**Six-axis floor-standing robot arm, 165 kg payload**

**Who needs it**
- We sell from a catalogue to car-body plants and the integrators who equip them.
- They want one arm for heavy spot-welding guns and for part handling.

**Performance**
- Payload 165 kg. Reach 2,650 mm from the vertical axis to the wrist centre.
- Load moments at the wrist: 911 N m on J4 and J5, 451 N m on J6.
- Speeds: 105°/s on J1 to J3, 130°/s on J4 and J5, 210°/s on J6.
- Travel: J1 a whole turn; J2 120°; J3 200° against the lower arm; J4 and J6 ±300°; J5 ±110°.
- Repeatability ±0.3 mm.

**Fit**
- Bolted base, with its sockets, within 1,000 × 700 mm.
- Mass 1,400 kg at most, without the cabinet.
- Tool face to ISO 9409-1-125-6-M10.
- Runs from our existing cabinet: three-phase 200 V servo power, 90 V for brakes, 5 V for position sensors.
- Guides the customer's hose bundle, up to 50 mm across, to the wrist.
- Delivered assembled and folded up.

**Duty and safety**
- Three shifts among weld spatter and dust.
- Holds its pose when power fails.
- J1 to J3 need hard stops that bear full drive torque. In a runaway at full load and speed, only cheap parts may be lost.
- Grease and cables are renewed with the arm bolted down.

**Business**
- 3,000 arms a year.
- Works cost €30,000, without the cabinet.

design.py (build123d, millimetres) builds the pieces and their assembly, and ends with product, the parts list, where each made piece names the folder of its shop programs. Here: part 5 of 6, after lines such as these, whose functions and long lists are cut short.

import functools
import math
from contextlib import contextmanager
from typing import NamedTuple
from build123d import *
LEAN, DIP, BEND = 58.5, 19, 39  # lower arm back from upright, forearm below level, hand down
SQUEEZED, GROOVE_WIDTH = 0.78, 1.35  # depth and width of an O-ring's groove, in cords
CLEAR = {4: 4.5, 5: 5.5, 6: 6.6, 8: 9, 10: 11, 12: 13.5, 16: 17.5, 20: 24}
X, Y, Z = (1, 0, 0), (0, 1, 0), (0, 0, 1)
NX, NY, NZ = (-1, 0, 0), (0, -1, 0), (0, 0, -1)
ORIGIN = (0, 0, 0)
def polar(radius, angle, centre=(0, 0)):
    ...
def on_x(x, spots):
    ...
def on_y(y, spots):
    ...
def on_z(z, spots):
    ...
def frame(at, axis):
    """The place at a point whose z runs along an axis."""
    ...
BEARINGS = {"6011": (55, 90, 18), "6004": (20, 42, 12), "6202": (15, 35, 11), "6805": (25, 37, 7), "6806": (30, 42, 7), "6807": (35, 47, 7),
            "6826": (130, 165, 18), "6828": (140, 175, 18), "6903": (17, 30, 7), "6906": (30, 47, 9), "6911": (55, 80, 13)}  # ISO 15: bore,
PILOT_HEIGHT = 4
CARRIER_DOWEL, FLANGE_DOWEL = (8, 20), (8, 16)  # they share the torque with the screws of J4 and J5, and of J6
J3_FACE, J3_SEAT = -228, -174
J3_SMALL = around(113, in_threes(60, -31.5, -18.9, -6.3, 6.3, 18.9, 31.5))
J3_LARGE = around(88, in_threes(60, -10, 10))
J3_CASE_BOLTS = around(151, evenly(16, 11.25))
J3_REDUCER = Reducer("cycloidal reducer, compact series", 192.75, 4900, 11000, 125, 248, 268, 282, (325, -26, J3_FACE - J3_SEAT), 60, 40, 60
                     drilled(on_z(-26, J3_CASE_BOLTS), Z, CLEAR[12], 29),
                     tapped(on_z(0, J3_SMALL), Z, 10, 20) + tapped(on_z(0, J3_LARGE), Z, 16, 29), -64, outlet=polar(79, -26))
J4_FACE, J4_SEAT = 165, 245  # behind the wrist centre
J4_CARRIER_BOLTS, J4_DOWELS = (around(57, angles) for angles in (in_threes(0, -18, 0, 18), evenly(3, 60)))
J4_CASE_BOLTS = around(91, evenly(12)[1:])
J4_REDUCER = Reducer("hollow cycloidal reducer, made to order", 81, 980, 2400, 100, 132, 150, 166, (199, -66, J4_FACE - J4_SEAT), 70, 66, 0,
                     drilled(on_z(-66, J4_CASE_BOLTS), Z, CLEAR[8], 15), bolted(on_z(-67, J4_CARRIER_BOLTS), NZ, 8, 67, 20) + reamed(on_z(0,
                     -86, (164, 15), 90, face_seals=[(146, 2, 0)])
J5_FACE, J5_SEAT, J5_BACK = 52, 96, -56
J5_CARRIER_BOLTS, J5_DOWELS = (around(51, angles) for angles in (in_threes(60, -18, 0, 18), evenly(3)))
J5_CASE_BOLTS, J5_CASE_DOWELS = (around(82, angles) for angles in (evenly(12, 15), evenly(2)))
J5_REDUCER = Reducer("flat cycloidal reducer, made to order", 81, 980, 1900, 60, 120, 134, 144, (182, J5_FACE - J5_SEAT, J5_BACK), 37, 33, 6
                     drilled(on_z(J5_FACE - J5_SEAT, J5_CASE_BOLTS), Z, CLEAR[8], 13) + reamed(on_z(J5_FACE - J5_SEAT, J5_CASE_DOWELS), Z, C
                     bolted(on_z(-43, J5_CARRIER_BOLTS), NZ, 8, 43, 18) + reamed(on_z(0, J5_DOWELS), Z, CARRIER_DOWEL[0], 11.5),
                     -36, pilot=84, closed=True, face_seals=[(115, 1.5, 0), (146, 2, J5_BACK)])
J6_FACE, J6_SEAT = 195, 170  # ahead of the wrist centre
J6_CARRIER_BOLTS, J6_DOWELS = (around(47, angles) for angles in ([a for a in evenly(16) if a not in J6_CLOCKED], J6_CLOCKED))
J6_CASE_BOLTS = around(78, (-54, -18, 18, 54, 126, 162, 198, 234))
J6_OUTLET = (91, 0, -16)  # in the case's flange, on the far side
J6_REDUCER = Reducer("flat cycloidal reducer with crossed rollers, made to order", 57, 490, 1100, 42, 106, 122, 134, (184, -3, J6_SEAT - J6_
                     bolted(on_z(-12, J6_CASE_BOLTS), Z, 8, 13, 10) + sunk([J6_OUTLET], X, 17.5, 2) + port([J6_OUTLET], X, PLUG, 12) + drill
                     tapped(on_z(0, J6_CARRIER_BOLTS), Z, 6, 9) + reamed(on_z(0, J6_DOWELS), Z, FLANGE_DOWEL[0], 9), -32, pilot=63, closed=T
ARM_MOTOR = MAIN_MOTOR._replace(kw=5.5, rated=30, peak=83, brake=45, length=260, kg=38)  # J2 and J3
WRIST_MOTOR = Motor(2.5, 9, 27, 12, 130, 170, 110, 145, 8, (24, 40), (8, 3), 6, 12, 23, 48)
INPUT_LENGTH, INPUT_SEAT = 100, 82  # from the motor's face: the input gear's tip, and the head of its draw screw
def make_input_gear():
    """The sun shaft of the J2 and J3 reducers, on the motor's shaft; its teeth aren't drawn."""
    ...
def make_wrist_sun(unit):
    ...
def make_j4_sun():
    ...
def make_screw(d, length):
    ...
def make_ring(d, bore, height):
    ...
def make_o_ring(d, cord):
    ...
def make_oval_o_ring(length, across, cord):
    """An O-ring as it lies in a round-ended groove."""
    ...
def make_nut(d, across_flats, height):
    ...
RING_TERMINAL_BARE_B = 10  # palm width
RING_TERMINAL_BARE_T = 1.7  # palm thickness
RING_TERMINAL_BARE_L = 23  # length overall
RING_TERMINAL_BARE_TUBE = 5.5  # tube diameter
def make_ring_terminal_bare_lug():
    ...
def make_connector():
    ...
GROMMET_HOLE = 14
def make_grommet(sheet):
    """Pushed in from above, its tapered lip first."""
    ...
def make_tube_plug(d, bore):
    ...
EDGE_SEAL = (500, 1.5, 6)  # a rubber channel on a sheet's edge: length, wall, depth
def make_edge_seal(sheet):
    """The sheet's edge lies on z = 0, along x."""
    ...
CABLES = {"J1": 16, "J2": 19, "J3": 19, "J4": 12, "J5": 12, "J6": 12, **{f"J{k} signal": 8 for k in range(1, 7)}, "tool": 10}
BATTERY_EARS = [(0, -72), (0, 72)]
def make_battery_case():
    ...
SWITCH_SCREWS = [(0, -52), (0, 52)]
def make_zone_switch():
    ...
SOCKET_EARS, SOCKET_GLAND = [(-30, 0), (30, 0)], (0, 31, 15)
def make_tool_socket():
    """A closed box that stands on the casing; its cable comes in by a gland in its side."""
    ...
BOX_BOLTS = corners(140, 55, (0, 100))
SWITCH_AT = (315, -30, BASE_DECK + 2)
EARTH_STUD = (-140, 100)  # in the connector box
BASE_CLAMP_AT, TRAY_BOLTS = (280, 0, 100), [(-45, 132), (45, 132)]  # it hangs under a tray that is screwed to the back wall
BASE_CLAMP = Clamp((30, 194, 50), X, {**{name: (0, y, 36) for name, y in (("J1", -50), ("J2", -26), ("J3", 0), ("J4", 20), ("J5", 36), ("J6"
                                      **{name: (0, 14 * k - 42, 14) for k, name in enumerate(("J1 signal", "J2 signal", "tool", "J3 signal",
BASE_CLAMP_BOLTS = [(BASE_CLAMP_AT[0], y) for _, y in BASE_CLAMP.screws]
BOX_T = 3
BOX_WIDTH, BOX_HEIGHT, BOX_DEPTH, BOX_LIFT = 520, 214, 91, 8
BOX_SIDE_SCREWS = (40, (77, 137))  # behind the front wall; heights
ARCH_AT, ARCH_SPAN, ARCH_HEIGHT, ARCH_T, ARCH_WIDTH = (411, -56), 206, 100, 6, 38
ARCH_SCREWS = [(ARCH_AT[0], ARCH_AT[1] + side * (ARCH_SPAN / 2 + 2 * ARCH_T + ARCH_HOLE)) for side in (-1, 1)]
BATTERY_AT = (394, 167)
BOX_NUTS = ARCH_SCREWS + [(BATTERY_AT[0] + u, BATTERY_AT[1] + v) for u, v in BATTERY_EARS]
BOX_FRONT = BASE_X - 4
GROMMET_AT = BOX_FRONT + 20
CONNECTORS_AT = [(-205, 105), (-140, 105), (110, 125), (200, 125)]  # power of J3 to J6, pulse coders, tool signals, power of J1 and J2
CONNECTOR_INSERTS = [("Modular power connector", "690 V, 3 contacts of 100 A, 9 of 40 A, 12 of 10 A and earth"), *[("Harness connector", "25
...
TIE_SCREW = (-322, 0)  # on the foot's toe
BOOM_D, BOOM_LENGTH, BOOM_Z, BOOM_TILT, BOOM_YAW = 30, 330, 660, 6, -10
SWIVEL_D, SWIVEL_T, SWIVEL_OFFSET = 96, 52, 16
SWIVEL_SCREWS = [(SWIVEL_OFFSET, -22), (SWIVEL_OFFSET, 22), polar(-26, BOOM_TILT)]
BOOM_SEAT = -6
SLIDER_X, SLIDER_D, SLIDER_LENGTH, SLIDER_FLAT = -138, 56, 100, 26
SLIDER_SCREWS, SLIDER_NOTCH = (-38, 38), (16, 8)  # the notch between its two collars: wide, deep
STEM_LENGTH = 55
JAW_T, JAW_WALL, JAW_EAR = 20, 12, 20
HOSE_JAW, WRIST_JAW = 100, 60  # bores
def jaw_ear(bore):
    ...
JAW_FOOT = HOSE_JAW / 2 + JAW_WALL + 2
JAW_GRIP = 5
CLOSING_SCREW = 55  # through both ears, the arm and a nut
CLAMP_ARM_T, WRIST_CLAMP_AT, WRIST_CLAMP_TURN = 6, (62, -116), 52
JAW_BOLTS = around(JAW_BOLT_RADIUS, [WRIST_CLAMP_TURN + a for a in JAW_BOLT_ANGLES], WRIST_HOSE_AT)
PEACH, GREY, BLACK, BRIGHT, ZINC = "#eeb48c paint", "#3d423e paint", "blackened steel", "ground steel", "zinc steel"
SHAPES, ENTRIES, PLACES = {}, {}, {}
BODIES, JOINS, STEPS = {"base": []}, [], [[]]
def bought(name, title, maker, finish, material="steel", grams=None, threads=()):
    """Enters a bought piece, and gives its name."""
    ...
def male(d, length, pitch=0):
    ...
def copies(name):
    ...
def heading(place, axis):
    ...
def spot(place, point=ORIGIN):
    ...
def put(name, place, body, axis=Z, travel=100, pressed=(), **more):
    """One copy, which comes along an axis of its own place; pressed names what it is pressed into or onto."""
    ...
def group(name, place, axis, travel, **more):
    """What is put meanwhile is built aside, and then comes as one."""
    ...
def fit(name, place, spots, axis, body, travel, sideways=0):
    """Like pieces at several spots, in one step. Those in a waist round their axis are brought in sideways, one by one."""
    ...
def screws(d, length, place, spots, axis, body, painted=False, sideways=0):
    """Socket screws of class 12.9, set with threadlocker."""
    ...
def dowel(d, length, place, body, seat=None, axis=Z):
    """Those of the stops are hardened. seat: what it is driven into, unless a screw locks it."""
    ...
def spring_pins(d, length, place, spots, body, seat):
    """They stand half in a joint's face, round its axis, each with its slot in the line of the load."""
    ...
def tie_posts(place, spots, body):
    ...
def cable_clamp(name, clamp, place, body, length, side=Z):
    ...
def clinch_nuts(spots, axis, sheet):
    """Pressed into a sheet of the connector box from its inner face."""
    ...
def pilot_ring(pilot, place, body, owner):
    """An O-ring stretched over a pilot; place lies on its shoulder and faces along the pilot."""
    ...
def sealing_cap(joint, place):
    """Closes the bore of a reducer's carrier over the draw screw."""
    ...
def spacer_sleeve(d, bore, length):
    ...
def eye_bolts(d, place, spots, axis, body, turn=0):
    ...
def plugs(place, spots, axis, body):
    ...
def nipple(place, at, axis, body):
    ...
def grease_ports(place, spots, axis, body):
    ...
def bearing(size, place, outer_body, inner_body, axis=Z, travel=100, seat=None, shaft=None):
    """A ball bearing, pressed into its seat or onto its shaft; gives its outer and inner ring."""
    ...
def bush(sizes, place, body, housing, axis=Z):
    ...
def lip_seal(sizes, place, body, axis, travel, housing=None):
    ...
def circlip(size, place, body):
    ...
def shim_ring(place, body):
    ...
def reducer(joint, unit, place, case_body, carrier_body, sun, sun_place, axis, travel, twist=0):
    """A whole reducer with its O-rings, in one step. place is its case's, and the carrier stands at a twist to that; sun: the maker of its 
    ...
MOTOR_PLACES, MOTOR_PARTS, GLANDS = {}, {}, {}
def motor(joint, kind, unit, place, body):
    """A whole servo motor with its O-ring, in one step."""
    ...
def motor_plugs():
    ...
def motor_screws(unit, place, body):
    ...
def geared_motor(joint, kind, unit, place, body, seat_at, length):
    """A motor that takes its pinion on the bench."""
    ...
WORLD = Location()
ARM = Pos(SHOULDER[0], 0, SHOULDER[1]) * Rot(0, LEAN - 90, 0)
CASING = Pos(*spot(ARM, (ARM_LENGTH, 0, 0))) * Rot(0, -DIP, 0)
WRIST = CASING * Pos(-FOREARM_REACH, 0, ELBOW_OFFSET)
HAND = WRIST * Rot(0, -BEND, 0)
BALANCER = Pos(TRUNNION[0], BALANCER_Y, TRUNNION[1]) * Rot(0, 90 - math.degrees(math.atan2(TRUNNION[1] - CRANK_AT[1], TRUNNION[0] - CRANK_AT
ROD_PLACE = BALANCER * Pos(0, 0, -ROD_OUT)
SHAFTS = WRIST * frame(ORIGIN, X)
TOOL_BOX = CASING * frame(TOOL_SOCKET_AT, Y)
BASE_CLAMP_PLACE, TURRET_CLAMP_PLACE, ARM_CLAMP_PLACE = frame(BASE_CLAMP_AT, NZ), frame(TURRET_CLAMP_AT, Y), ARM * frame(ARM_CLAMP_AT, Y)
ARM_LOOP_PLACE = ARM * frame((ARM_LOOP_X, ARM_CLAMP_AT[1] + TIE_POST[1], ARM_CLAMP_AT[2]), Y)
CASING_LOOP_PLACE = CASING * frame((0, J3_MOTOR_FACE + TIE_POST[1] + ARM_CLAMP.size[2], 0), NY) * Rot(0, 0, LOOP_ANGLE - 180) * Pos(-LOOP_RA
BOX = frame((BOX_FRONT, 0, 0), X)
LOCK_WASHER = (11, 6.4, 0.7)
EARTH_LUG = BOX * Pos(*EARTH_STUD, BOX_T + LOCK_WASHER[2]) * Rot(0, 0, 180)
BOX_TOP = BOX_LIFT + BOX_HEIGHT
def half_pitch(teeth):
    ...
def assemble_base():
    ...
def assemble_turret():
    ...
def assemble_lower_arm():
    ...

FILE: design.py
def assemble_balancer():
    cover = BALANCER * Pos(0, 0, BALANCER_FRONT - COVER_T)
    with group("balancer", BALANCER, Z, 700):
        with group("spring pack", BALANCER, NZ, 50):
            put("Balancer cover", cover, "balancer")
            bush(ROD_BUSH, cover * Pos(0, 0, GUIDE_START), "balancer", "Balancer cover-1", NZ)
            bush(ROD_BUSH, cover * Pos(0, 0, GUIDE_END - ROD_BUSH[2]), "balancer", "Balancer cover-1")
            with group("rod", BALANCER, NZ, 600):
                put("Balancer rod", ROD_PLACE, "rod")
                put("Rod eye", ROD_PLACE, "rod", NZ, 70)  # with threadlocker
                bush(EYE_BUSH, ROD_PLACE * frame((0, EYE_BUSH[2] / 2, 0), NY), "rod", "Rod eye-1")
            for name in reversed(SPRINGS):
                put(name, BALANCER * Pos(0, 0, SPRING_SEAT + spring_inset(name)), "balancer", Z, 450)
            put("Piston", ROD_PLACE * Pos(0, 0, PISTON_AT), "rod", Z, 80)  # in a press, until the nut is on; then the eye rests on the cover and cages the springs
            nut = bought("Rod nut", "self-locking hexagon nut DIN 985 M36x3, class 10", lambda: make_nut(ROD_THREAD, *ROD_NUT), ZINC, threads=[{"male": False, "d": ROD_THREAD, "pitch": ROD_PITCH, "from": [0, 0, 0], "to": [0, 0, ROD_NUT[1]]}])
            put(nut, ROD_PLACE * Pos(0, 0, ROD_SEAT[1]), "rod", Z, 60)
        housing = put("Balancer housing", BALANCER, "balancer", Z, 480)
        screws(10, 25, cover, on_z(COVER_HEADS, COVER_BOLTS), NZ, "balancer")
        for side in (NY, Y):
            bush(TRUNNION_BUSH, BALANCER * frame((0, side[1] * (BOSS_FACE - TRUNNION_BUSH[2]), 0), side), "balancer", housing)
    ENTRIES["Balancer rod"]["threads"] = [{"male": True, "d": ROD_THREAD, "pitch": ROD_PITCH, "from": [0, 0, a], "to": [0, 0, b]} for a, b in ROD_THREADS]
    ENTRIES["Rod eye"]["threads"] = [{"male": False, "d": ROD_THREAD, "pitch": ROD_PITCH, "from": [0, 0, EYE_TAIL], "to": [0, 0, EYE_TAIL - ROD_EYE_CUTS[-1].depth]}]
    for side in (NY, Y):
        cap = frame((TRUNNION[0], BALANCER_Y + side[1] * (TRUNNION_GAP + TRUNNION_WALL), TRUNNION[1]), side)
        put("Trunnion pin", cap, "turret", Z, 80)
        screws(8, 20, cap, on_z(CAP_T - 6, CAP_BOLTS), Z, "turret")
    pin = ARM * frame((0, CRANK_FACE, -CRANK), NY)
    put("Crank pin", pin, "lower arm", Z, 240)  # free of load, while three jacking screws M16 x 220 in the housing's back hold the piston; for service too
    screws(6, 20, pin, on_z(8, CRANK_BOLTS), Z, "lower arm")
    put("Rear plate", BALANCER * Pos(0, 0, BALANCER_REAR), "balancer", Z, 20)  # when they are out again
    screws(8, 16, BALANCER, on_z(BALANCER_REAR + REAR_PLATE_T, REAR_PLATE_BOLTS), Z, "balancer")


def assemble_elbow():
    place, motor_place = (CASING * frame((0, y, 0), NY) for y in (J3_FACE, J3_MOTOR_FACE))
    with group("elbow", CASING, Y, 150):
        put("Elbow casing", CASING, "forearm")
        reducer("J3", J3_REDUCER, place, "forearm", "lower arm", (make_input_gear, "J3 rotor"), motor_place, Z, 220, 90 - LEAN - DIP)
        screws(12, 50, place, on_z(-26, J3_CASE_BOLTS), Z, "forearm")
        motor("J3", "Arm", ARM_MOTOR, motor_place, "forearm")
        motor_screws(ARM_MOTOR, motor_place, "forearm")
        screws(8, 45, motor_place, [(0, 0, INPUT_SEAT)], Z, "J3 rotor")
        sealing_cap("J3", place)
    screws(10, 50, ARM, on_y(ELBOW_FLOOR, at_elbow(J3_SMALL)), NY, "lower arm")
    screws(16, 60, ARM, on_y(ELBOW_FLOOR, at_elbow(J3_LARGE)), NY, "lower arm")
    grease_ports(CASING, on_y(CASING_BACK - 1, J3_GREASE), Y, "forearm")
    grease_ports(CASING, on_y(GEARBOX_Y + 1, GEARBOX_GREASE), Y, "forearm")
    put(bought("Tool socket", "circular socket in a surface box with gland, 24 poles, 24 V 2 A", make_tool_socket, ZINC, "zinc", 160), TOOL_BOX, "forearm", Z, 30)
    screws(6, 16, TOOL_BOX, on_z(4, SOCKET_EARS), Z, "forearm")
    tie_posts(CASING, on_y(J3_MOTOR_FACE, CASING_POSTS), "forearm")

def assemble_forearm():
    at = lambda z: SHAFTS * Pos(0, 0, z)
    facing_front = lambda z: SHAFTS * frame((0, 0, z), NZ)
    spring_pins(*FOREARM_DOWEL, facing_front(FOREARM_ROOT), FOREARM_DOWELS, "forearm", "Elbow casing-1")
    with group("forearm", WRIST, NX, 140):
        forearm = put("Forearm", WRIST, "forearm")
        pilot_ring(FOREARM_PILOT, at(FOREARM_ROOT), "forearm", forearm)
        lip_seal(J4_SEAL, at(J4_SEALS_AT[1]), "forearm", Z, 50, forearm)
        rings = bearing("6011", at(ROOT_BEARING), "forearm", "J4 shaft", Z, 40, forearm)
        put("Bearing retainer", at(ROOT_END), "forearm", Z, 20)
        screws(6, 16, SHAFTS, on_z(ROOT_END + RETAINER_T, RETAINER_BOLTS), Z, "forearm")
        shaft = put("J4 shaft", SHAFTS, "J4 shaft", NZ, 900, rings[1:])
        put("J4 gear", SHAFTS * Rot(0, 0, mesh_angle("J4")), "J4 shaft", Z, 60, [shaft])
        lip_seal(J4_SEAL, facing_front(J4_SEALS_AT[0]), "forearm", Z, 100, forearm)
        bearing("6011", at(NOSE_BEARING), "forearm", "J4 shaft", NZ, 90, None, shaft)
        for joint, size, level, outer in (("J5", "6807", J5_BEARING_AT, "J4 shaft"), ("J6", "6903", J6_BEARING_AT, "J5 shaft")):
            tube, (_, seat_d, width) = shaft, BEARINGS[size]
            rings = bearing(size, at(level), outer, f"{joint} shaft", Z, 30, tube)
            circlip(seat_d, at(level + width), outer)
            lip_seal(REAR_SEALS[joint], at(level + TUBE_END - REAR_SEALS[joint][2]), outer, Z, 20, tube)
            shaft = put(f"{joint} shaft", SHAFTS, f"{joint} shaft", NZ, 1000, rings[1:])
            put(f"{joint} gear", SHAFTS * Rot(0, 0, mesh_angle(joint)), f"{joint} shaft", Z, 60, [shaft])
            lip_seal(FRONT_SEALS[joint], facing_front(FRONT_SEALS_AT[joint]), outer, Z, 120, tube)  # over a fitting sleeve; it holds the shaft's tip near the middle until the wrist is on
    washer, face = bought("Washer M12", "ISO7089 M12", lambda: make_ring(*ROOT_WASHER), PEACH), FOREARM_ROOT - FOREARM_GRIP  # 300 HV; at 40 kN a screw they put 130 MPa on the casting
    fit(washer, WRIST, on_x(face, FOREARM_BOLTS), NX, "forearm", 85, 65)
    screws(12, 65, WRIST, on_x(face - ROOT_WASHER[2], FOREARM_BOLTS), NX, "forearm", painted=True, sideways=65)
    eye_bolts(10, WRIST, [(FOREARM_EYE, 0, PAD_TOP)], Z, "forearm")
    nipple(WRIST, WRIST_NIPPLE, NZ, "forearm")


def assemble_wrist_motors():
    """After the wrist, for the gears are rocked through the motors' openings until the splines find their sockets."""
    for joint, where, seat_at, length in zip(("J4", "J5", "J6"), WRIST_MOTORS_AT, (71, 61, 46), (45, 35, 20)):
        geared_motor(joint, "Wrist", WRIST_MOTOR, CASING * frame((GEARBOX_REAR, *where), NX), "forearm", seat_at, length)


def cross_shaft(name, place, twist, trunnion=False):
    """A sleeve with two bearings, a mitre gear's shaft and its spur gear. The gear is pressed on against the inner rings and their spacer."""
    at = lambda z: place * Pos(0, 0, z)
    put("Sleeve shim", at(-CHEEK_FLOOR), "fork", Z, 50)
    with group(name, place, Z, 130):
        sleeve = put("Bearing sleeve", place, "fork")
        if trunnion:
            seal = bought("Sleeve O-ring", f"ORING {SLEEVE_D - 2 * SLEEVE_CORD:g}x{SLEEVE_CORD}", lambda: make_o_ring(SLEEVE_D - 2 * SLEEVE_CORD, SLEEVE_CORD), "black rubber", "rubber NBR")
            put(seal, at(SLEEVE_SEAL_AT), "fork", NZ, 40, [sleeve])
        inner = bearing("6004", at(CROSS_BEARINGS[0]), "fork", name, NZ, 40, sleeve)[1:]
        shaft = put("Cross shaft", place * twist, name, NZ, 90, inner)
        put("Cross spacer", at(CROSS_GAP[0]), name, Z, 70)
        bearing("6004", at(CROSS_BEARINGS[1]), "fork", name, Z, 50, sleeve, shaft)
        put("Wrist gear", place, name, Z, 40, [shaft])
    screws(5, 16, place, on_z(SLEEVE_END, SLEEVE_BOLTS), Z, "fork")


def assemble_wrist():
    at, place = lambda z: SHAFTS * Pos(0, 0, z), WRIST * frame((J4_FACE, 0, 0), NX)
    with group("wrist body", WRIST, NX, 200):
        body = put("Wrist body", WRIST, "wrist")
        with group("drive bevels", WRIST, X, 200):
            outer = put("J5 drive bevel", SHAFTS, "J5 shaft")
            bearing("6011", at(NECK_BEARINGS[0]), "wrist", "J5 shaft", Z, 150, body, outer)
            put("Inner spacer", at(NECK_BEARINGS[0] + 18), "J5 shaft", Z, 130)
            put("Outer spacer", at(NECK_BEARINGS[0] + 18), "wrist", Z, 130)
            bearing("6011", at(NECK_BEARINGS[1]), "wrist", "J5 shaft", Z, 60, body, outer)
            circlip(55, at(J4_FACE - PILOT_HEIGHT), "J5 shaft")
            with group("inner bevel", WRIST, NX, 150):
                inner = put("J6 drive bevel", SHAFTS, "J6 shaft")
                bearing("6805", at(INNER_BEARINGS[0]), "J5 shaft", "J6 shaft", Z, 130, outer, inner)
                put("Small spacer", at(INNER_BEARINGS[0] + 7), "J6 shaft", Z, 120)
                bearing("6805", at(INNER_BEARINGS[1]), "J5 shaft", "J6 shaft", Z, 70, outer, inner)
                circlip(25, at(INNER_BEARINGS[1] + 7), "J6 shaft")
        barrel = lambda depth: WRIST * frame((0, BARREL_END + depth, 0), Y)
        bearing("6911", barrel(BARREL_SEAL[2] + 1), "wrist", "fork", NZ, 40, body)
        lip_seal(BARREL_SEAL, barrel(0), "wrist", NZ, 30, body)
        spring_pins(*CARRIER_DOWEL, at(J4_FACE), J4_DOWELS, "wrist", body)
        reducer("J4", J4_REDUCER, place, "forearm", "wrist", (make_j4_sun, "J4 shaft"), place, NZ, 60)
        screws(8, 80, place, on_z(-67, J4_CARRIER_BOLTS), NZ, "wrist")
    JOINS.append(["J4 reducer sun-1", "J4 shaft-1", "press"])
    screws(8, 30, place, on_z(-66, J4_CASE_BOLTS), Z, "forearm", sideways=100)
    put("Wrist fork", HAND, "fork", NX, 200)
    spring_pins(*CARRIER_DOWEL, WRIST * frame((0, J5_FACE, 0), Y), J5_DOWELS, "wrist", body)
    place = WRIST * frame((0, J5_FACE, 0), NY)
    with group("J5 reducer", WRIST, Y, 120):
        reducer("J5", J5_REDUCER, place * Rot(0, 0, BEND), "fork", "wrist", (lambda: make_wrist_sun(J5_REDUCER), "J5 sun"), place, NZ, 100, -BEND)
        shim_ring(place, "J5 sun")
        put("J5 bevel", WRIST * frame(ORIGIN, Y) * half_pitch(J5_BEVEL_TEETH), "J5 sun", NZ, 60, ["J5 reducer sun-1"])
    screws(8, 55, place, on_z(-43, J5_CARRIER_BOLTS), NZ, "wrist")
    spring_pins(*CARRIER_DOWEL, HAND * frame((0, J5_SEAT, 0), Y), J5_CASE_DOWELS, "fork", "Wrist fork-1")
    cover = HAND * frame((0, J5_FACE - J5_REDUCER.flange[2], 0), Y)
    put("J5 cover", cover, "fork", Z, 30)
    screws(8, 35, cover, on_z(6, J5_CASE_BOLTS), Z, "fork")
    plugs(cover, [(0, 0, J5_COVER_BOSS)], Z, "fork")
    cross_shaft("first cross shaft", HAND * frame(ORIGIN, NY), Rot(0, 0, -BEND) * half_pitch(J6_BEVEL_TEETH), True)
    cross_shaft("second cross shaft", HAND * frame((-SPUR_RUN, 0, 0), NY), Location())
    idler = HAND * frame((-SPUR_RUN / 2, 0, 0), NY)
    with group("idler", idler, Z, 60):
        gear = put("Idler gear", idler, "idler")
        rings = bearing("6202", idler * Pos(0, 0, IDLER_BEARING), "idler", "fork", Z, 30, gear)
        circlip(35, idler * Pos(0, 0, IDLER_RING_AT), "idler")
        put("Idler pin", idler, "fork", NZ, 40, rings[1:])
    washer = bought("Washer M6", "large washer DIN9021 M6, 6.4 x 18 x 1.6", lambda: make_ring(18, 6.4, 1.6), ZINC)
    put(washer, idler * Pos(0, 0, IDLER_BEARING + 11), "fork", Z, 30)
    screws(6, 35, idler, [(0, 0, IDLER_BEARING + 12.6)], Z, "fork")
    with group("oval cover", HAND, NY, 30):
        put("Oval cover", HAND, "fork")
        seal = bought("Cover O-ring", "O-ring, NBR 70, bore 160, cord 2", lambda: make_oval_o_ring(*OVAL_SEAL), "black rubber", "rubber NBR")
        put(seal, HAND * frame((CHEEK_MIDDLE, NEAR_CHEEK[0] - SQUEEZED * OVAL_SEAL[2] / 2, 0), Y), "fork", Z, 20)
    screws(6, 16, HAND, on_y(OVAL_FACE + 5, OVAL_BOLTS), NY, "fork")
    plugs(HAND, on_y(OVAL_FACE + 1, OVAL_PLUGS), NY, "fork")
    place = HAND * frame((-J6_FACE, 0, 0), NX)
    with group("J6 reducer", place, Z, 80):
        reducer("J6", J6_REDUCER, place, "fork", "flange", (lambda: make_wrist_sun(J6_REDUCER), "J6 sun"), place, Z, 100)
        shim_ring(HAND * frame((-SPUR_RUN - J6_SUN_END, 0, 0), X), "J6 sun")
        put("J6 bevel", HAND * frame((-SPUR_RUN, 0, 0), NX) * half_pitch(J6_BEVEL_TEETH), "J6 sun", NZ, 50, ["J6 reducer sun-1"])
    screws(8, 25, place, on_z(-12, J6_CASE_BOLTS), Z, "fork")
    plugs(place, [J6_OUTLET], X, "fork")
    spring_pins(*FLANGE_DOWEL, place, J6_DOWELS, "flange", "J6 reducer carrier-1")
    put("Tool flange", place, "flange", Z, 30)
    screws(6, 16, place, on_z(FLANGE_GRIP, J6_CARRIER_BOLTS), Z, "flange")
    dowel(10, 20, place * Pos(*TOOL_DOWEL, FLANGE_T - 9), "flange", "Tool flange-1")
    put("Tool adapter", place * Pos(0, 0, FLANGE_T), "flange", Z, 30)
    screws(10, 20, place, on_z(FLANGE_T + ADAPTER_GRIP, TOOL_BOLTS), Z, "flange")


def assemble_covers():
    with group("connector box", BOX, Z, 40):
        clinch_nuts(on_z(BOX_TOP - BOX_T, BOX_NUTS), NZ, put("Connector box", BOX, "base"))
    screws(8, 16, WORLD, on_x(BOX_FRONT + BOX_T, BOX_BOLTS), X, "base")
    with group("base clamp", WORLD, X, 220):
        put("Clamp tray", Pos(0, 0, BASE_CLAMP_AT[2]), "base")
        cable_clamp("Base cable clamp", BASE_CLAMP, BASE_CLAMP_PLACE, "base", 65)
        for at in on_z(BASE_CLAMP_AT[2] + TRAY_T, BASE_CLAMP_BOLTS):
            clamp_nut(frame(at, NZ), "base")
    screws(8, 20, WORLD, on_x(BOX_FRONT + BOX_T + TRAY_T, TRAY_BOLTS), X, "base")
    put(bought("Lock washer M6", "serrated lock washer DIN 6798 A 6.4", lambda: make_ring(*LOCK_WASHER), ZINC), BOX * Pos(*EARTH_STUD, BOX_T), "base", Z, 20)  # its teeth cut through the paint
    put(bought("Earth lug", "bare ring terminal 6 mm2, M6", make_ring_terminal_bare_lug, "tin", "copper, tinned", 2.1), EARTH_LUG, "base", Z, 20)
    screws(6, 16, EARTH_LUG, [(0, 0, RING_TERMINAL_BARE_T)], Z, "base")
    plate = BOX * Pos(0, 0, BOX_DEPTH - BOX_T)
    side_screws = lambda y: [(BOX_FRONT + BOX_SIDE_SCREWS[0], y, z) for z in BOX_SIDE_SCREWS[1]]
    with group("connector plate", BOX, Z, 100):
        sheet = put("Connector plate", plate, "base")
        for inward in (Y, NY):
            clinch_nuts(side_screws(-inward[1] * PLATE_INSIDE), inward, sheet)
        seal = bought("Edge seal", f"self-adhesive edge channel for sheet of {BOX_T}, EPDM, {EDGE_SEAL[0]} long", lambda: make_edge_seal(BOX_T), "black rubber", "rubber EPDM")
        for level, side in zip(PLATE_EDGES, (NY, Y)):
            JOINS.append([put(seal, plate * frame((0, level, BOX_T / 2), side), "base", Z, 20), sheet, "glue"])
        for (name, contacts), at in zip(CONNECTOR_INSERTS, on_z(BOX_T, CONNECTORS_AT)):
            connector = bought(name, f"heavy rectangular connector, size 24B bulkhead housing with gasket, {contacts}", make_connector, "aluminium", "die-cast aluminium", 380)
            fit(connector, plate, [at], Z, "base", 40)
        screws(4, 12, plate, on_z(BOX_T + 4, CONNECTOR_SCREWS), Z, "base")
        fit(bought("Nut M4", "ISO4032 M4", lambda: make_nut(4, 7, 3.2), ZINC), plate, on_z(0, CONNECTOR_SCREWS), NZ, "base", 20)
    for side in (NY, Y):
        screws(6, 12, WORLD, side_screws(side[1] * BOX_WIDTH / 2), side, "base")
    put("Hose bracket", Pos(*ARCH_AT, BOX_TOP + ARCH_HEIGHT), "base", Z, 30)
    screws(6, 16, WORLD, on_z(BOX_TOP + ARCH_T, ARCH_SCREWS), Z, "base")
    put(bought("Grommet", f"rubber cable grommet 7 x {GROMMET_HOLE} x {BOX_T}", lambda: make_grommet(BOX_T), "black rubber", "rubber NBR"), Pos(GROMMET_AT, 0, BOX_TOP), "base", Z, 20)
    battery = Pos(*BATTERY_AT, BOX_TOP)
    put(bought("Battery case", "battery case with 4 D cells and a fuse of 0.5 A, 6 V, for the pulse coders", make_battery_case, "#3d423e plastic", "ABS", 780), battery, "base", Z, 30)
    screws(6, 12, battery, on_z(4, BATTERY_EARS), Z, "base")
    switch = Pos(*SWITCH_AT)
    put(bought("Zone switch", "two-channel inductive proximity switch 24 V, 4 mm reach", make_zone_switch, "black plastic", "die-cast aluminium", 450), switch, "base", Z, 20)
    screws(6, 20, switch, on_z(8, SWITCH_SCREWS), Z, "base")
    box = frame((0, SUPPORT_OUT, 0), NY)
    put("Clamp box", box, "turret", Z, 110)
    screws(8, 16, box, on_z(BOX_T, CLAMP_BOX_BOLTS), Z, "turret")
    put("Cable strap", ARM * frame((ARM_STRAP[0], CHANNEL_FLOOR + 1 - STRAP_HEIGHT, ARM_STRAP[1]), NY), "lower arm", Z, 40)
    screws(6, 12, ARM, on_y(CHANNEL_FLOOR + 1 - STRAP_T, ARM_STRAP_BOLTS), NY, "lower arm")
    tie_posts(ARM, on_y(ARM_CLAMP_AT[1], ARM_POSTS), "lower arm")
    cable_clamp("Arm cable clamp", ARM_CLAMP, ARM_LOOP_PLACE, "lower arm", 30)
    cable_clamp("Arm cable clamp", ARM_CLAMP, CASING_LOOP_PLACE, "forearm", 30, NZ)
    motor_plugs()
    with group("guard", CASING, Z, 420):
        roof = put("Guard roof", CASING * Pos(0, 0, GUARD_TOP), "forearm")
        for y in (-GUARD_Y, GUARD_Y + GUARD_T):
            JOINS.append([put("Guard side", CASING * frame((0, y, 0), NY), "forearm", NY, 80), roof, "weld"])  # spot welds along the laps, TIG down the back
    screws(6, 12, CASING, on_y(-GUARD_Y - GUARD_T, GUARD_BOLTS + GUARD_RING_BOLTS), NY, "forearm")
    screws(6, 12, CASING, on_y(GUARD_Y + GUARD_T, GUARD_BOLTS), Y, "forearm")


def jaw_at(ear, angle, bore):
    """The place of a jaw whose first ear lies at a place, turned about it."""
    return ear * Rot(0, 0, angle) * Pos(-jaw_ear(bore), 0, 0)


def clamp_nut(place, body):
    put(bought("Nut M8", "ISO4032 M8", lambda: make_nut(8, 13, 6.8), ZINC), place * Pos(0, 0, -6.8), body, NZ, 50)


def hinge_bolt(place, body):
    screws(8, 50, place, [(0, 0, 2 * JAW_T)], Z, body)
    clamp_nut(place, body)


def closing_bolt(place, grip, body):
    """Kept in one ear while the clamp stands open."""
    screw = bought("Closing screw", f"socket screw M8 x {CLOSING_SCREW}, threaded to the head, zinc-plated", lambda: make_screw(8, CLOSING_SCREW), ZINC, threads=male(8, CLOSING_SCREW))
    fit(screw, place, [(0, 0, grip)], Z, body, CLOSING_SCREW + 10)
    clamp_nut(place, body)


def tube_plug(d, place, tube):
    name = bought(f"Tube plug {d}", f"ribbed plastic plug for round tube {d} x {POST_WALL}", lambda: make_tube_plug(d, d - 2 * POST_WALL + 0.05), "black plastic", "HDPE")
    put(name, place, "forearm", Z, 30, [tube])


def assemble_dressing():
    fit(spacer_sleeve(22, CLEAR[10], POST_SPACER), CASING, on_z(POST_PAD, POST_BOLTS), Z, "forearm", 40)
    with group("post", CASING, Z, 40):
        foot = put("Post foot", CASING * Pos(0, 0, POST_FOOT_AT), "forearm")
        JOINS.append([put("Post", CASING * Pos(POST_X, 0, POST_FOOT_AT + POST_FOOT_T), "forearm", Z, 30), foot, "weld"])  # MIG fillet
    screws(10, 50, CASING, on_z(POST_FOOT_AT + POST_FOOT_T, POST_BOLTS), Z, "forearm")
    screws(8, 10, CASING, on_z(POST_FOOT_AT + POST_FOOT_T, [TIE_SCREW]), Z, "forearm")
    middle = CASING * Pos(POST_X, 0, BOOM_Z) * Rot(0, 0, BOOM_YAW) * Pos(-SWIVEL_OFFSET, 0, 0)
    swivel, boom = middle * frame(ORIGIN, NY), middle * Rot(0, -BOOM_TILT, 0)
    put("Swivel", swivel, "forearm", Y, 260)
    put("Boom", boom * frame((BOOM_SEAT, 0, 0), NX), "forearm", Z, 70)
    screws(8, 16, swivel, on_z(POST_D / 2 + 16, SWIVEL_SCREWS[:2]) + on_z(BOOM_D / 2 + 16, SWIVEL_SCREWS[2:]), Z, "forearm")
    slider = boom * frame((SLIDER_X, 0, 0), X)
    put("Slider", slider, "forearm", NZ, 270)
    screws(8, 16, slider, [(0, BOOM_D / 2 + 16, z) for z in SLIDER_SCREWS], Y, "forearm")
    tube_plug(POST_D, CASING * Pos(POST_X, 0, POST_TOP), "Post-1")
    tube_plug(BOOM_D, boom * frame((BOOM_SEAT - BOOM_LENGTH, 0, 0), NX), "Boom-1")
    foot = SLIDER_FLAT + STEM_LENGTH
    put("Clamp stem", boom * Pos(SLIDER_X, 0, SLIDER_FLAT), "forearm", Z, 20)
    jaw = boom * frame((SLIDER_X, JAW_T / 2, foot + JAW_FOOT), NY)
    put("Hose jaw", jaw, "forearm", Y, 30)
    screws(8, 70, boom, [(SLIDER_X, 0, foot + JAW_GRIP)], Z, "forearm")
    hinge = jaw * Pos(-jaw_ear(HOSE_JAW), 0, 0)
    open_jaw = jaw_at(hinge * Pos(0, 0, JAW_T), 14, HOSE_JAW)
    put("Hose jaw", open_jaw, "forearm", Z, 30)
    hinge_bolt(hinge, "forearm")
    closing_bolt(open_jaw * Pos(-jaw_ear(HOSE_JAW), 0, 0), JAW_T, "forearm")
    arm = WRIST * frame((0, CLAMP_LUG + CLAMP_ARM_T, 0), NY)
    root, over = arm * Pos(*WRIST_CLAMP_AT, -JAW_T), Rot(180, 0, 0) * Pos(0, 0, -JAW_T)
    first = jaw_at(root, WRIST_CLAMP_TURN, WRIST_JAW)
    hinge = first * Pos(-jaw_ear(WRIST_JAW), 0, -JAW_T)  # the jaw that swings lies behind the fixed one, away from the arm
    with group("wrist hose clamp", arm, NZ, 20):
        put("Clamp arm", arm, "wrist")
        put("Wrist jaw", first * over, "wrist", Z, 30)
        screws(5, 16, arm, on_z(CLAMP_ARM_T, JAW_BOLTS), Z, "wrist")
        put("Wrist jaw", jaw_at(hinge, 62, WRIST_JAW) * over, "wrist", Z, 30)
        hinge_bolt(hinge, "wrist")
        closing_bolt(root, JAW_T + CLAMP_ARM_T, "wrist")
    screws(8, 20, WRIST, on_y(CLAMP_LUG + CLAMP_ARM_T, CLAMP_LUG_BOLTS), Y, "wrist")


# ================================================================ cables
def cable(d, finish, *stations):
    """A cable through stations (body, point) or (body, point, direction)."""
    points = [Vector(s[1]) for s in stations]
    ways = [Vector(s[2]) if len(s) > 2 else (b - p).normalized() + (p - a).normalized() for s, a, p, b in zip(stations, [2 * points[0] - points[1]] + points, points, points[1:] + [2 * points[-1] - points[-2]])]
    return {"d": d, "finish": finish, "through": [[s[0], [round(v, 1) for v in p], [round(v, 3) for v in w.normalized()]] for s, p, w in zip(stations, points, ways)]}


CABLE_BEND = 3 * max(CABLES.values())
CONTACTS = BOX_FRONT + BOX_DEPTH - BOX_T - 11  # the connectors' backs
# Each cable's connector and its height on that, its angle in the J1 pipe, and its y at the tie post
ROUTES = {"J1": (3, -30, 105), "J2": (3, 0, 145), "J3": (0, 34, 185, 87), "J4": (0, 0, 218, 0), "J5": (0, -20, 244, 48), "J6": (0, -40, 268, 34), "tool": (2, -30, 24, 61),
          "J1 signal": (1, 28, 70), "J2 signal": (1, 16, 48), "J3 signal": (1, 4, 0, 72), "J4 signal": (1, -8, -20, -12), "J5 signal": (1, -20, -40, 12), "J6 signal": (1, -32, -60, 22)}
PIPE_LANES = 33  # their radius


def clamped(body, clamp, place, name, way):
    """The two stations at which a cable enters and leaves a clamp."""
    middle = Vector(clamp.ways[name]) + Vector(Z) * clamp.size[2] / 2 * (clamp.along == Z)
    half = Vector(way) * abs(Vector(way).dot(Vector(clamp.size))) / 2
    return [(body, spot(place, tuple(middle + half * side)), heading(place, way)) for side in (-1, 1)]


def through_the_base(name):
    """From its connector through the base's clamp, and up the J1 pipe. From that clamp to the first hold on the turret a cable is free for 0.6 m or more,
    and lies there with 30 mm of slack: J1 twists it by 300 degrees a metre at most."""
    connector, height, angle = ROUTES[name][:3]
    contact = Vector(CONTACTS, CONNECTORS_AT[connector][0], CONNECTORS_AT[connector][1] + height)
    held = clamped("base", BASE_CLAMP, BASE_CLAMP_PLACE, name, NX)
    _, y, z = held[0][1]
    window = Vector(CONTACTS - 2 * CABLE_BEND, y, z)
    run = Vector(0, *tuple(window - contact)[1:])
    turn_in = Vector(NX) * CABLE_BEND + run.normalized() * CABLE_BEND
    across = [("base", contact + turn_in, run), ("base", window - turn_in, run)] * (run.length > 2.1 * CABLE_BEND)
    lane = polar(PIPE_LANES, angle)
    bend = [("base", (lane[0] + 130 - z, (y + 3 * lane[1]) / 4, z), (-1, (lane[1] - y) / 160, 0))]
    return [("base", contact, NX), *across, ("base", window, NX), *held, *bend, ("base", (*lane, 130), Z), ("turret", (*lane, 372), Z)]


def on_the_turret(name):
    """Up the wall through its clamp, and over to the motor of J1 or J2."""
    over = {"J2": [((-48, 98, 645), (-0.3, 1, 0.1)), ((-118, 315, 652), (-0.2, 1, 0))], "J2 signal": [((10, 60, 705), (-0.7, 0.7, 0)), ((-215, 360, 735), (-0.65, 0.76, 0))], "J1 signal": [((13, 40, 640), (0, 0.3, 1))]}
    return clamped("turret", TURRET_CLAMP, TURRET_CLAMP_PLACE, name, NY) + [("turret", *station) for station in over.get(name, [])]

def up_the_arm(name):
    """Over the pipe's rim, through the clamp box, round the shoulder, and through the lower arm to the clamp on its back window."""
    k, lane = ARM_CABLES.index(name), polar(PIPE_LANES, ROUTES[name][2])
    row, layer = k // 2 - 2, k % 2
    blend = lambda outer, inner: (outer[0] + (inner[0] - outer[0]) * k / 8, -296 - 15 * layer, outer[1] + (inner[1] - outer[1]) * k / 8)
    in_arm = lambda x, y: spot(ARM, (x, y - 15 * layer, ARM_STRAP[1] - 14 * row))
    return [("turret", (*polar(CABLE_BEND + 4, 235, lane), 388 + CABLE_BEND + lane[0] / 3), (*polar(1, 235), 0)),
            ("turret", (-150 + 13 * row, -195, 396 + 16 * layer)), ("turret", (-250, -274 - 15 * layer, 422 + 14 * row), (-1, -0.3, 0)),
            ("turret", blend((-385, 440), (-325, 475))), ("turret", blend((-432, 560), (-350, 545))), ("lower arm", blend((-385, 660), (-295, 610))), ("lower arm", blend((-254, 760), (-205, 700))),
            *[("lower arm", in_arm(x, -287), heading(ARM, X)) for x in (ARM_STRAP[0], 400)], ("lower arm", in_arm(555, -232)), *clamped("lower arm", ARM_CLAMP, ARM_CLAMP_PLACE, name, Z)]


LOOP_LEGS = (205, 105)  # the straight ends of the arch, from the arm's clamp and from the casing's


def round_the_elbow(name):
    """In an arch from the clamp on the arm's posts to that on the casing's, then behind the J3 motor to the tie post.
    The arch lies beyond the guard's far side and the motor's end. Its cables are 830 mm long or more and span 240 to 540, and J3 twists them by 180 degrees a metre at most."""
    y = ROUTES[name][3]
    start, end = clamped("lower arm", ARM_CLAMP, ARM_LOOP_PLACE, name, Z), clamped("forearm", ARM_CLAMP, CASING_LOOP_PLACE, name, Z)
    legs = [(body, Vector(at) + Vector(Y) * leg, way) for (body, at, way), leg in zip((start[1], end[0]), LOOP_LEGS)]
    wound = [("forearm", spot(CASING, *on_y(y + rise, [polar(TIE_RADIUS - 19, angle)])), heading(CASING, *on_y(-fall, [polar(1, angle + 90)]))) for angle, rise, fall in ((292, min(40, 107 - y), 0.8), (335, 0, 0), (TIE_ANGLE, 0, 0))]
    return start + legs + end + wound


def under_the_guard(name):
    """From the tie post toward its plug."""
    ways = {"J3": [((84, 150, 108), Y), ((76, 200, 113), Y)], "J3 signal": [((80, 130, 128), Y), ((45, 235, 85), (-0.3, 0.8, -0.5))], "tool": [((50, 120, 114), (-0.85, 0.5, 0.1)), ((-90, 150, 125), (-1, 0, 0.1)), ((-199, 150, 133), NX)],
            "J4 signal": [((78, -45, 165), (0, -0.3, 1))], "J5 signal": [((92, 45, 165), (0, 0.3, 1))], "J5": [((62, 100, 170), (-0.3, 0.35, 1))]}
    return [("forearm", spot(CASING, at), heading(CASING, way)) for at, way in ways.get(name, [])]


def harness():
    # Torsion-rated robot cable. Cable ties hold it to the clamp box, the strap and the tie post; they and the arch's sleeve are left out
    ends = {**GLANDS, "tool": ("forearm", spot(TOOL_BOX, SOCKET_GLAND), heading(TOOL_BOX, NY))}
    onward = lambda name: up_the_arm(name) + round_the_elbow(name) + under_the_guard(name) if name in ARM_CABLES else on_the_turret(name)
    cables = [cable(d, "black rubber", *through_the_base(name), *onward(name), ends[name]) for name, d in CABLES.items()]
    cables.append(cable(5, "black rubber", ("base", (*BATTERY_AT, BOX_TOP), NZ), ("base", (BATTERY_AT[0] - 10, 120, 190)), ("base", (375, -100, 170)), ("base", (CONTACTS, CONNECTORS_AT[1][0], 152), X)))
    cables.append(cable(6, "black rubber", ("base", (SWITCH_AT[0] + 24, 0, 245), X), ("base", (GROMMET_AT, 0, BOX_TOP), NZ), ("base", (372, -60, 180)), ("base", (CONTACTS, CONNECTORS_AT[1][0], 144), X)))
    barrel = (RING_TERMINAL_BARE_L - RING_TERMINAL_BARE_B / 2, 0, RING_TERMINAL_BARE_TUBE / 2)
    cables.append(cable(5, "#6aa32a plastic", ("base", spot(EARTH_LUG, barrel), NY), ("base", (365, -198, 120)), ("base", (CONTACTS, CONNECTORS_AT[0][0], 152), X)))  # earth
    return cables


def dressing():
    """The user's conduit, cloth sleeve, air hose and sensor lead, as they hang without a tool."""
    on = lambda body, *points: [(body, p) for p in points]
    return [cable(46, "black plastic", *on("forearm", (300, 215, 1420), (310, 170, 1535), (335, 20, 1585), (372, -160, 1580), (370, -235, 1495), (358, -305, 1364)), *on("lower arm", (344, -340, 1226), (333, -345, 1126), (290, -335, 996), (222, -315, 852))),
            cable(76, "#4a4640 fabric", *on("forearm", (305, -205, 1400), (284, -290, 1305)), *on("lower arm", (273, -338, 1177), (314, -345, 1072), (405, -335, 1035))),
            cable(84, "#2c2a28 fabric", *on("lower arm", (372, -345, 1125), (405, -340, 1060), (415, -300, 1000))),
            cable(18, "#2f6fb0 rubber", *on("forearm", (275, 40, 1530), (174, -32, 1583), (73, -60, 1565), (-6, -90, 1485), (-34, -105, 1377), (2, -110, 1264)), *on("lower arm", (130, -120, 1179))),
            cable(7, "grey plastic", *on("forearm", (75, -40, 1900), (56, -40, 1767), (71, -50, 1603), (106, -80, 1463), (95, -95, 1296)), *on("lower arm", (138, -115, 1183)))]


# ================================================================ joints and gear trains
def hinge(name, on, moves, place, at, axis, swing=None):
    return {"name": name, "type": "hinge", "on": on, "moves": moves, "at": spot(place, at), "axis": heading(place, axis), **({"range": swing} if swing else {})}


def spinner(name, on, place, at, axis):
    return hinge(name, on, name, place, at, axis)


def geared(follows, drive, ratio, follower, driver):
    return {"follows": follows, "drive": drive, "ratio": ratio, "between": [follower, driver]}


def reduced(follows, joint, ratio, part="crank"):
    return {**geared(follows, joint, ratio, f"{joint} reducer sun-1", f"{joint} reducer {part}-1"), "unit": True}


EFFICIENCY, OVERLOAD = 0.8, 2.5  # of a whole train; what a reducer bears while it speeds up
PAYLOAD = 165


def drive(joint, unit, gearing, spur, speed, **more):
    """The motor's torque through the spur stage and the reducer, or the reducer's own rating if that is less."""
    gain = EFFICIENCY * spur * gearing.ratio
    rated, peak = round(min(unit.rated * gain, gearing.rated)), round(min(unit.peak * gain, OVERLOAD * gearing.rated))
    return {"joint": joint, "by": MOTOR_PARTS[joint], "rated": rated, "peak": peak, "speed": speed, "brake": True, **more}


if __name__ == "__main__":
    assemble_base()
    assemble_turret()
    assemble_lower_arm()
    assemble_balancer()
    assemble_elbow()
    assemble_forearm()
    assemble_wrist()
    assemble_wrist_motors()
    assemble_covers()
    assemble_dressing()
    assembly = Compound(children=[
        *copies("Base"),  # Base
        *copies("Eye bolt M16"),  # Eye bolt M16
        *copies("Grease plug"),  # Grease plug
        *copies("Stop buffer"),  # Stop buffer
        *copies("Screw M6x12"),  # Screw M6x12
        *copies("Swing stop"),  # Swing stop
        *copies("Dowel pin 20x100"),  # Dowel pin 20x100
        *copies("Screw M8x25"),  # Screw M8x25
        *copies("Cable pipe"),  # Cable pipe
        *copies("O-ring 110"),  # O-ring 110
        *copies("Screw M6x20"),  # Screw M6x20
        *copies("J1 reducer case"),  # J1 reducer case
        *copies("J1 reducer carrier"),  # J1 reducer carrier
        *copies("J1 reducer sun"),  # J1 reducer sun
        *copies("J1 reducer main bearing"),  # J1 reducer main bearing
        *copies("J1 reducer disc"),  # J1 reducer disc
        *copies("J1 reducer crank"),  # J1 reducer crank
        *copies("J1 reducer 6826 outer ring"),  # J1 reducer 6826 outer ring
        *copies("J1 reducer 6826 inner ring"),  # J1 reducer 6826 inner ring
        *copies("J1 reducer outlet O-ring"),  # J1 reducer outlet O-ring
        *copies("J1 reducer face O-ring"),  # J1 reducer face O-ring
        *copies("J1 reducer O-ring"),  # J1 reducer O-ring
        *copies("Screw M16x120"),  # Screw M16x120
        *copies("Centre gear"),  # Centre gear
        *copies("Bearing 6828 outer ring"),  # Bearing 6828 outer ring
        *copies("Bearing 6828 inner ring"),  # Bearing 6828 inner ring
        *copies("Turret"),  # Turret
        *copies("Lip seal 110"),  # Lip seal 110
        *copies("Dowel pin 16x36"),  # Dowel pin 16x36
        *copies("Stop finger"),  # Stop finger
        *copies("Screw M12x30"),  # Screw M12x30
        *copies("Switch dog"),  # Switch dog
        *copies("Painted screw M16x50"),  # Painted screw M16x50
        *copies("Grease nipple"),  # Grease nipple
        *copies("Pipe bush"),  # Pipe bush
        *copies("Turret cable clamp"),  # Turret cable clamp
        *copies("Screw M8x55"),  # Screw M8x55
        *copies("Main motor stator"),  # Main motor stator
        *copies("Main motor rotor"),  # Main motor rotor
        *copies("Main motor brake"),  # Main motor brake
        *copies("Main motor pulse coder"),  # Main motor pulse coder
        *copies("Main motor O-ring"),  # Main motor O-ring
        *copies("J1 pinion"),  # J1 pinion
        *copies("Screw M12x40"),  # Screw M12x40
        *copies("J2 reducer case"),  # J2 reducer case
        *copies("J2 reducer carrier"),  # J2 reducer carrier
        *copies("J2 reducer sun"),  # J2 reducer sun
        *copies("J2 reducer main bearing"),  # J2 reducer main bearing
        *copies("J2 reducer disc"),  # J2 reducer disc
        *copies("J2 reducer crank"),  # J2 reducer crank
        *copies("J2 reducer outlet O-ring"),  # J2 reducer outlet O-ring
        *copies("J2 reducer O-ring"),  # J2 reducer O-ring
        *copies("Screw M12x50"),  # Screw M12x50
        *copies("Arm motor stator"),  # Arm motor stator
        *copies("Arm motor rotor"),  # Arm motor rotor
        *copies("Arm motor brake"),  # Arm motor brake
        *copies("Arm motor pulse coder"),  # Arm motor pulse coder
        *copies("Arm motor O-ring"),  # Arm motor O-ring
        *copies("Screw M8x45"),  # Screw M8x45
        *copies("Sealing cap"),  # Sealing cap
        *copies("Stop block"),  # Stop block
        *copies("Crush block"),  # Crush block
        *copies("Screw M6x16"),  # Screw M6x16
        *copies("Lower arm"),  # Lower arm
        *copies("Arm cable clamp"),  # Arm cable clamp
        *copies("Screw M8x30"),  # Screw M8x30
        *copies("Screw M12x100"),  # Screw M12x100
        *copies("Screw M16x110"),  # Screw M16x110
        *copies("Spring pin 12x30"),  # Spring pin 12x30
        *copies("Trunnion support"),  # Trunnion support
        *copies("Screw M16x50"),  # Screw M16x50
        *copies("Balancer cover"),  # Balancer cover
        *copies("Bush 50x30"),  # Bush 50x30
        *copies("Balancer rod"),  # Balancer rod
        *copies("Rod eye"),  # Rod eye
        *copies("Bush 40x50"),  # Bush 40x50
        *copies("Inner spring"),  # Inner spring
        *copies("Middle spring"),  # Middle spring
        *copies("Outer spring"),  # Outer spring
        *copies("Piston"),  # Piston
        *copies("Rod nut"),  # Rod nut
        *copies("Balancer housing"),  # Balancer housing
        *copies("Screw M10x25"),  # Screw M10x25
        *copies("Bush 50x20"),  # Bush 50x20
        *copies("Trunnion pin"),  # Trunnion pin
        *copies("Screw M8x20"),  # Screw M8x20
        *copies("Crank pin"),  # Crank pin
        *copies("Rear plate"),  # Rear plate
        *copies("Screw M8x16"),  # Screw M8x16
        *copies("Elbow casing"),  # Elbow casing
        *copies("J3 reducer case"),  # J3 reducer case
        *copies("J3 reducer carrier"),  # J3 reducer carrier
        *copies("J3 reducer sun"),  # J3 reducer sun
        *copies("J3 reducer main bearing"),  # J3 reducer main bearing
        *copies("J3 reducer disc"),  # J3 reducer disc
        *copies("J3 reducer crank"),  # J3 reducer crank
        *copies("J3 reducer outlet O-ring"),  # J3 reducer outlet O-ring
        *copies("J3 reducer O-ring"),  # J3 reducer O-ring
        *copies("Screw M10x50"),  # Screw M10x50
        *copies("Screw M16x60"),  # Screw M16x60
        *copies("Tool socket"),  # Tool socket
        *copies("Tie post"),  # Tie post
        *copies("Spring pin 10x30"),  # Spring pin 10x30
        *copies("Forearm"),  # Forearm
        *copies("O-ring 150"),  # O-ring 150
        *copies("Lip seal 60"),  # Lip seal 60
        *copies("Bearing 6011 outer ring"),  # Bearing 6011 outer ring
        *copies("Bearing 6011 inner ring"),  # Bearing 6011 inner ring
        *copies("Bearing retainer"),  # Bearing retainer
        *copies("J4 shaft"),  # J4 shaft
        *copies("J4 gear"),  # J4 gear
        *copies("Bearing 6807 outer ring"),  # Bearing 6807 outer ring
        *copies("Bearing 6807 inner ring"),  # Bearing 6807 inner ring
        *copies("Circlip 47"),  # Circlip 47
        *copies("Lip seal 40"),  # Lip seal 40
        *copies("J5 shaft"),  # J5 shaft
        *copies("J5 gear"),  # J5 gear
        *copies("Lip seal 38"),  # Lip seal 38
        *copies("Bearing 6903 outer ring"),  # Bearing 6903 outer ring
        *copies("Bearing 6903 inner ring"),  # Bearing 6903 inner ring
        *copies("Circlip 30"),  # Circlip 30
        *copies("Lip seal 22"),  # Lip seal 22
        *copies("J6 shaft"),  # J6 shaft
        *copies("J6 gear"),  # J6 gear
        *copies("Lip seal 20"),  # Lip seal 20
        *copies("Washer M12"),  # Washer M12
        *copies("Painted screw M12x65"),  # Painted screw M12x65
        *copies("Eye bolt M10"),  # Eye bolt M10
        *copies("Wrist body"),  # Wrist body
        *copies("J5 drive bevel"),  # J5 drive bevel
        *copies("Inner spacer"),  # Inner spacer
        *copies("Outer spacer"),  # Outer spacer
        *copies("Circlip 55"),  # Circlip 55
        *copies("J6 drive bevel"),  # J6 drive bevel
        *copies("Bearing 6805 outer ring"),  # Bearing 6805 outer ring
        *copies("Bearing 6805 inner ring"),  # Bearing 6805 inner ring
        *copies("Small spacer"),  # Small spacer
        *copies("Circlip 25"),  # Circlip 25
        *copies("Bearing 6911 outer ring"),  # Bearing 6911 outer ring
        *copies("Bearing 6911 inner ring"),  # Bearing 6911 inner ring
        *copies("Lip seal 55"),  # Lip seal 55
        *copies("Spring pin 8x20"),  # Spring pin 8x20
        *copies("J4 reducer case"),  # J4 reducer case
        *copies("J4 reducer carrier"),  # J4 reducer carrier
        *copies("J4 reducer sun"),  # J4 reducer sun
        *copies("J4 reducer main bearing"),  # J4 reducer main bearing
        *copies("J4 reducer disc"),  # J4 reducer disc
        *copies("J4 reducer crank"),  # J4 reducer crank
        *copies("J4 reducer face O-ring"),  # J4 reducer face O-ring
        *copies("J4 reducer O-ring"),  # J4 reducer O-ring
        *copies("Screw M8x80"),  # Screw M8x80
        *copies("Wrist fork"),  # Wrist fork
        *copies("J5 reducer case"),  # J5 reducer case
        *copies("J5 reducer carrier"),  # J5 reducer carrier
        *copies("J5 reducer sun"),  # J5 reducer sun
        *copies("J5 reducer main bearing"),  # J5 reducer main bearing
        *copies("J5 reducer disc"),  # J5 reducer disc
        *copies("J5 reducer crank"),  # J5 reducer crank
        *copies("J5 reducer 6906 outer ring"),  # J5 reducer 6906 outer ring
        *copies("J5 reducer 6906 inner ring"),  # J5 reducer 6906 inner ring
        *copies("J5 reducer 6806 outer ring"),  # J5 reducer 6806 outer ring
        *copies("J5 reducer 6806 inner ring"),  # J5 reducer 6806 inner ring
        *copies("J5 reducer face O-ring"),  # J5 reducer face O-ring
        *copies("J5 reducer back O-ring"),  # J5 reducer back O-ring
        *copies("J5 reducer O-ring"),  # J5 reducer O-ring
        *copies("Shim ring"),  # Shim ring
        *copies("J5 bevel"),  # J5 bevel
        *copies("J5 cover"),  # J5 cover
        *copies("Screw M8x35"),  # Screw M8x35
        *copies("Sleeve shim"),  # Sleeve shim
        *copies("Bearing sleeve"),  # Bearing sleeve
        *copies("Sleeve O-ring"),  # Sleeve O-ring
        *copies("Bearing 6004 outer ring"),  # Bearing 6004 outer ring
        *copies("Bearing 6004 inner ring"),  # Bearing 6004 inner ring
        *copies("Cross shaft"),  # Cross shaft
        *copies("Cross spacer"),  # Cross spacer
        *copies("Wrist gear"),  # Wrist gear
        *copies("Screw M5x16"),  # Screw M5x16
        *copies("Idler gear"),  # Idler gear
        *copies("Bearing 6202 outer ring"),  # Bearing 6202 outer ring
        *copies("Bearing 6202 inner ring"),  # Bearing 6202 inner ring
        *copies("Circlip 35"),  # Circlip 35
        *copies("Idler pin"),  # Idler pin
        *copies("Washer M6"),  # Washer M6
        *copies("Screw M6x35"),  # Screw M6x35
        *copies("Oval cover"),  # Oval cover
        *copies("Cover O-ring"),  # Cover O-ring
        *copies("J6 reducer case"),  # J6 reducer case
        *copies("J6 reducer carrier"),  # J6 reducer carrier
        *copies("J6 reducer sun"),  # J6 reducer sun
        *copies("J6 reducer main bearing"),  # J6 reducer main bearing
        *copies("J6 reducer disc"),  # J6 reducer disc
        *copies("J6 reducer crank"),  # J6 reducer crank
        *copies("J6 reducer 6906 outer ring"),  # J6 reducer 6906 outer ring
        *copies("J6 reducer 6906 inner ring"),  # J6 reducer 6906 inner ring
        *copies("J6 reducer 6806 outer ring"),  # J6 reducer 6806 outer ring
        *copies("J6 reducer 6806 inner ring"),  # J6 reducer 6806 inner ring
        *copies("J6 reducer face O-ring"),  # J6 reducer face O-ring
        *copies("J6 reducer O-ring"),  # J6 reducer O-ring
        *copies("J6 bevel"),  # J6 bevel
        *copies("Spring pin 8x16"),  # Spring pin 8x16
        *copies("Tool flange"),  # Tool flange
        *copies("Dowel pin 10x20"),  # Dowel pin 10x20
        *copies("Tool adapter"),  # Tool adapter
        *copies("Screw M10x20"),  # Screw M10x20
        *copies("Wrist motor stator"),  # Wrist motor stator
        *copies("Wrist motor rotor"),  # Wrist motor rotor
        *copies("Wrist motor brake"),  # Wrist motor brake
        *copies("Wrist motor pulse coder"),  # Wrist motor pulse coder
        *copies("Wrist motor O-ring"),  # Wrist motor O-ring
        *copies("J4 pinion"),  # J4 pinion
        *copies("Screw M6x45"),  # Screw M6x45
        *copies("J5 pinion"),  # J5 pinion
        *copies("J6 pinion"),  # J6 pinion
        *copies("Connector box"),  # Connector box
        *copies("Clinch nut M6"),  # Clinch nut M6
        *copies("Clamp tray"),  # Clamp tray
        *copies("Base cable clamp"),  # Base cable clamp
        *copies("Screw M8x65"),  # Screw M8x65
        *copies("Nut M8"),  # Nut M8
        *copies("Lock washer M6"),  # Lock washer M6
        *copies("Earth lug"),  # Earth lug
        *copies("Connector plate"),  # Connector plate
        *copies("Edge seal"),  # Edge seal
        *copies("Modular power connector"),  # Modular power connector
        *copies("Harness connector"),  # Harness connector
        *copies("Power connector"),  # Power connector
        *copies("Screw M4x12"),  # Screw M4x12
        *copies("Nut M4"),  # Nut M4
        *copies("Hose bracket"),  # Hose bracket
        *copies("Grommet"),  # Grommet
        *copies("Battery case"),  # Battery case
        *copies("Zone switch"),  # Zone switch
        *copies("Clamp box"),  # Clamp box
        *copies("Cable strap"),  # Cable strap
        *copies("Motor plug M40"),  # Motor plug M40
        *copies("Motor plug M17"),  # Motor plug M17
        *copies("Motor plug M23"),  # Motor plug M23
        *copies("Guard roof"),  # Guard roof
        *copies("Guard side"),  # Guard side
        *copies("Spacer sleeve 22"),  # Spacer sleeve 22
        *copies("Post foot"),  # Post foot
        *copies("Post"),  # Post
        *copies("Screw M8x10"),  # Screw M8x10
        *copies("Swivel"),  # Swivel
        *copies("Boom"),  # Boom
        *copies("Slider"),  # Slider
        *copies("Tube plug 32"),  # Tube plug 32
        *copies("Tube plug 30"),  # Tube plug 30
        *copies("Clamp stem"),  # Clamp stem
        *copies("Hose jaw"),  # Hose jaw
        *copies("Screw M8x70"),  # Screw M8x70
        *copies("Screw M8x50"),  # Screw M8x50
        *copies("Closing screw"),  # Closing screw
        *copies("Clamp arm"),  # Clamp arm
        *copies("Wrist jaw"),  # Wrist jaw
    ])

    # Rails. The 24 V come from a supply of 5 A beside the cabinet; the others from the cabinet, which holds the amplifier, the brake unit and the two-channel stop circuit that cuts them:
    #   200 V three-phase, one power cable to each motor, with cores for 90 C. Rated and peak current, connector, contacts, cores, plug:
    #     J1        26 and 77 A    4   100 A   4 x 6 mm2     M40
    #     J2        36 and 100 A   4   100 A   4 x 10 mm2    M40
    #     J3        36 and 100 A   1   100 A   4 x 10 mm2    M40
    #     J4 to J6  11 and 33 A    1   40 A    4 x 2.5 mm2   M23
    #   earth: connectors 1 and 4 to the stud in the connector box, and by each power cable's fourth core to its motor and link
    #   90 V, 0.4 A a brake: the small contacts of the motor's connector, and a pair in the same cable to the same plug
    #   5 V, 0.3 A a pulse coder, and its serial line: connector 2, one signal cable to each red cap; the 6 V battery joins them at connector 2
    #   24 V, 0.1 A for the zone switch, which tells the cell when the turret's dog is over it: connector 2
    #   24 V, 2 A for the tool: connector 3, one cable to the socket on the elbow casing
    spur = {"J1": CENTRE_TEETH.count / J1_PINION_TEETH.count, **{joint: gear.count / pinion.count for joint, (_, pinion, gear) in WRIST_TRAINS.items()}}
    product = {
        "name": "Six-axis industrial robot arm, 165 kg payload",
        "yearly": 3000,
        "pieces": ENTRIES,
        "bodies": BODIES,
        "joins": JOINS,
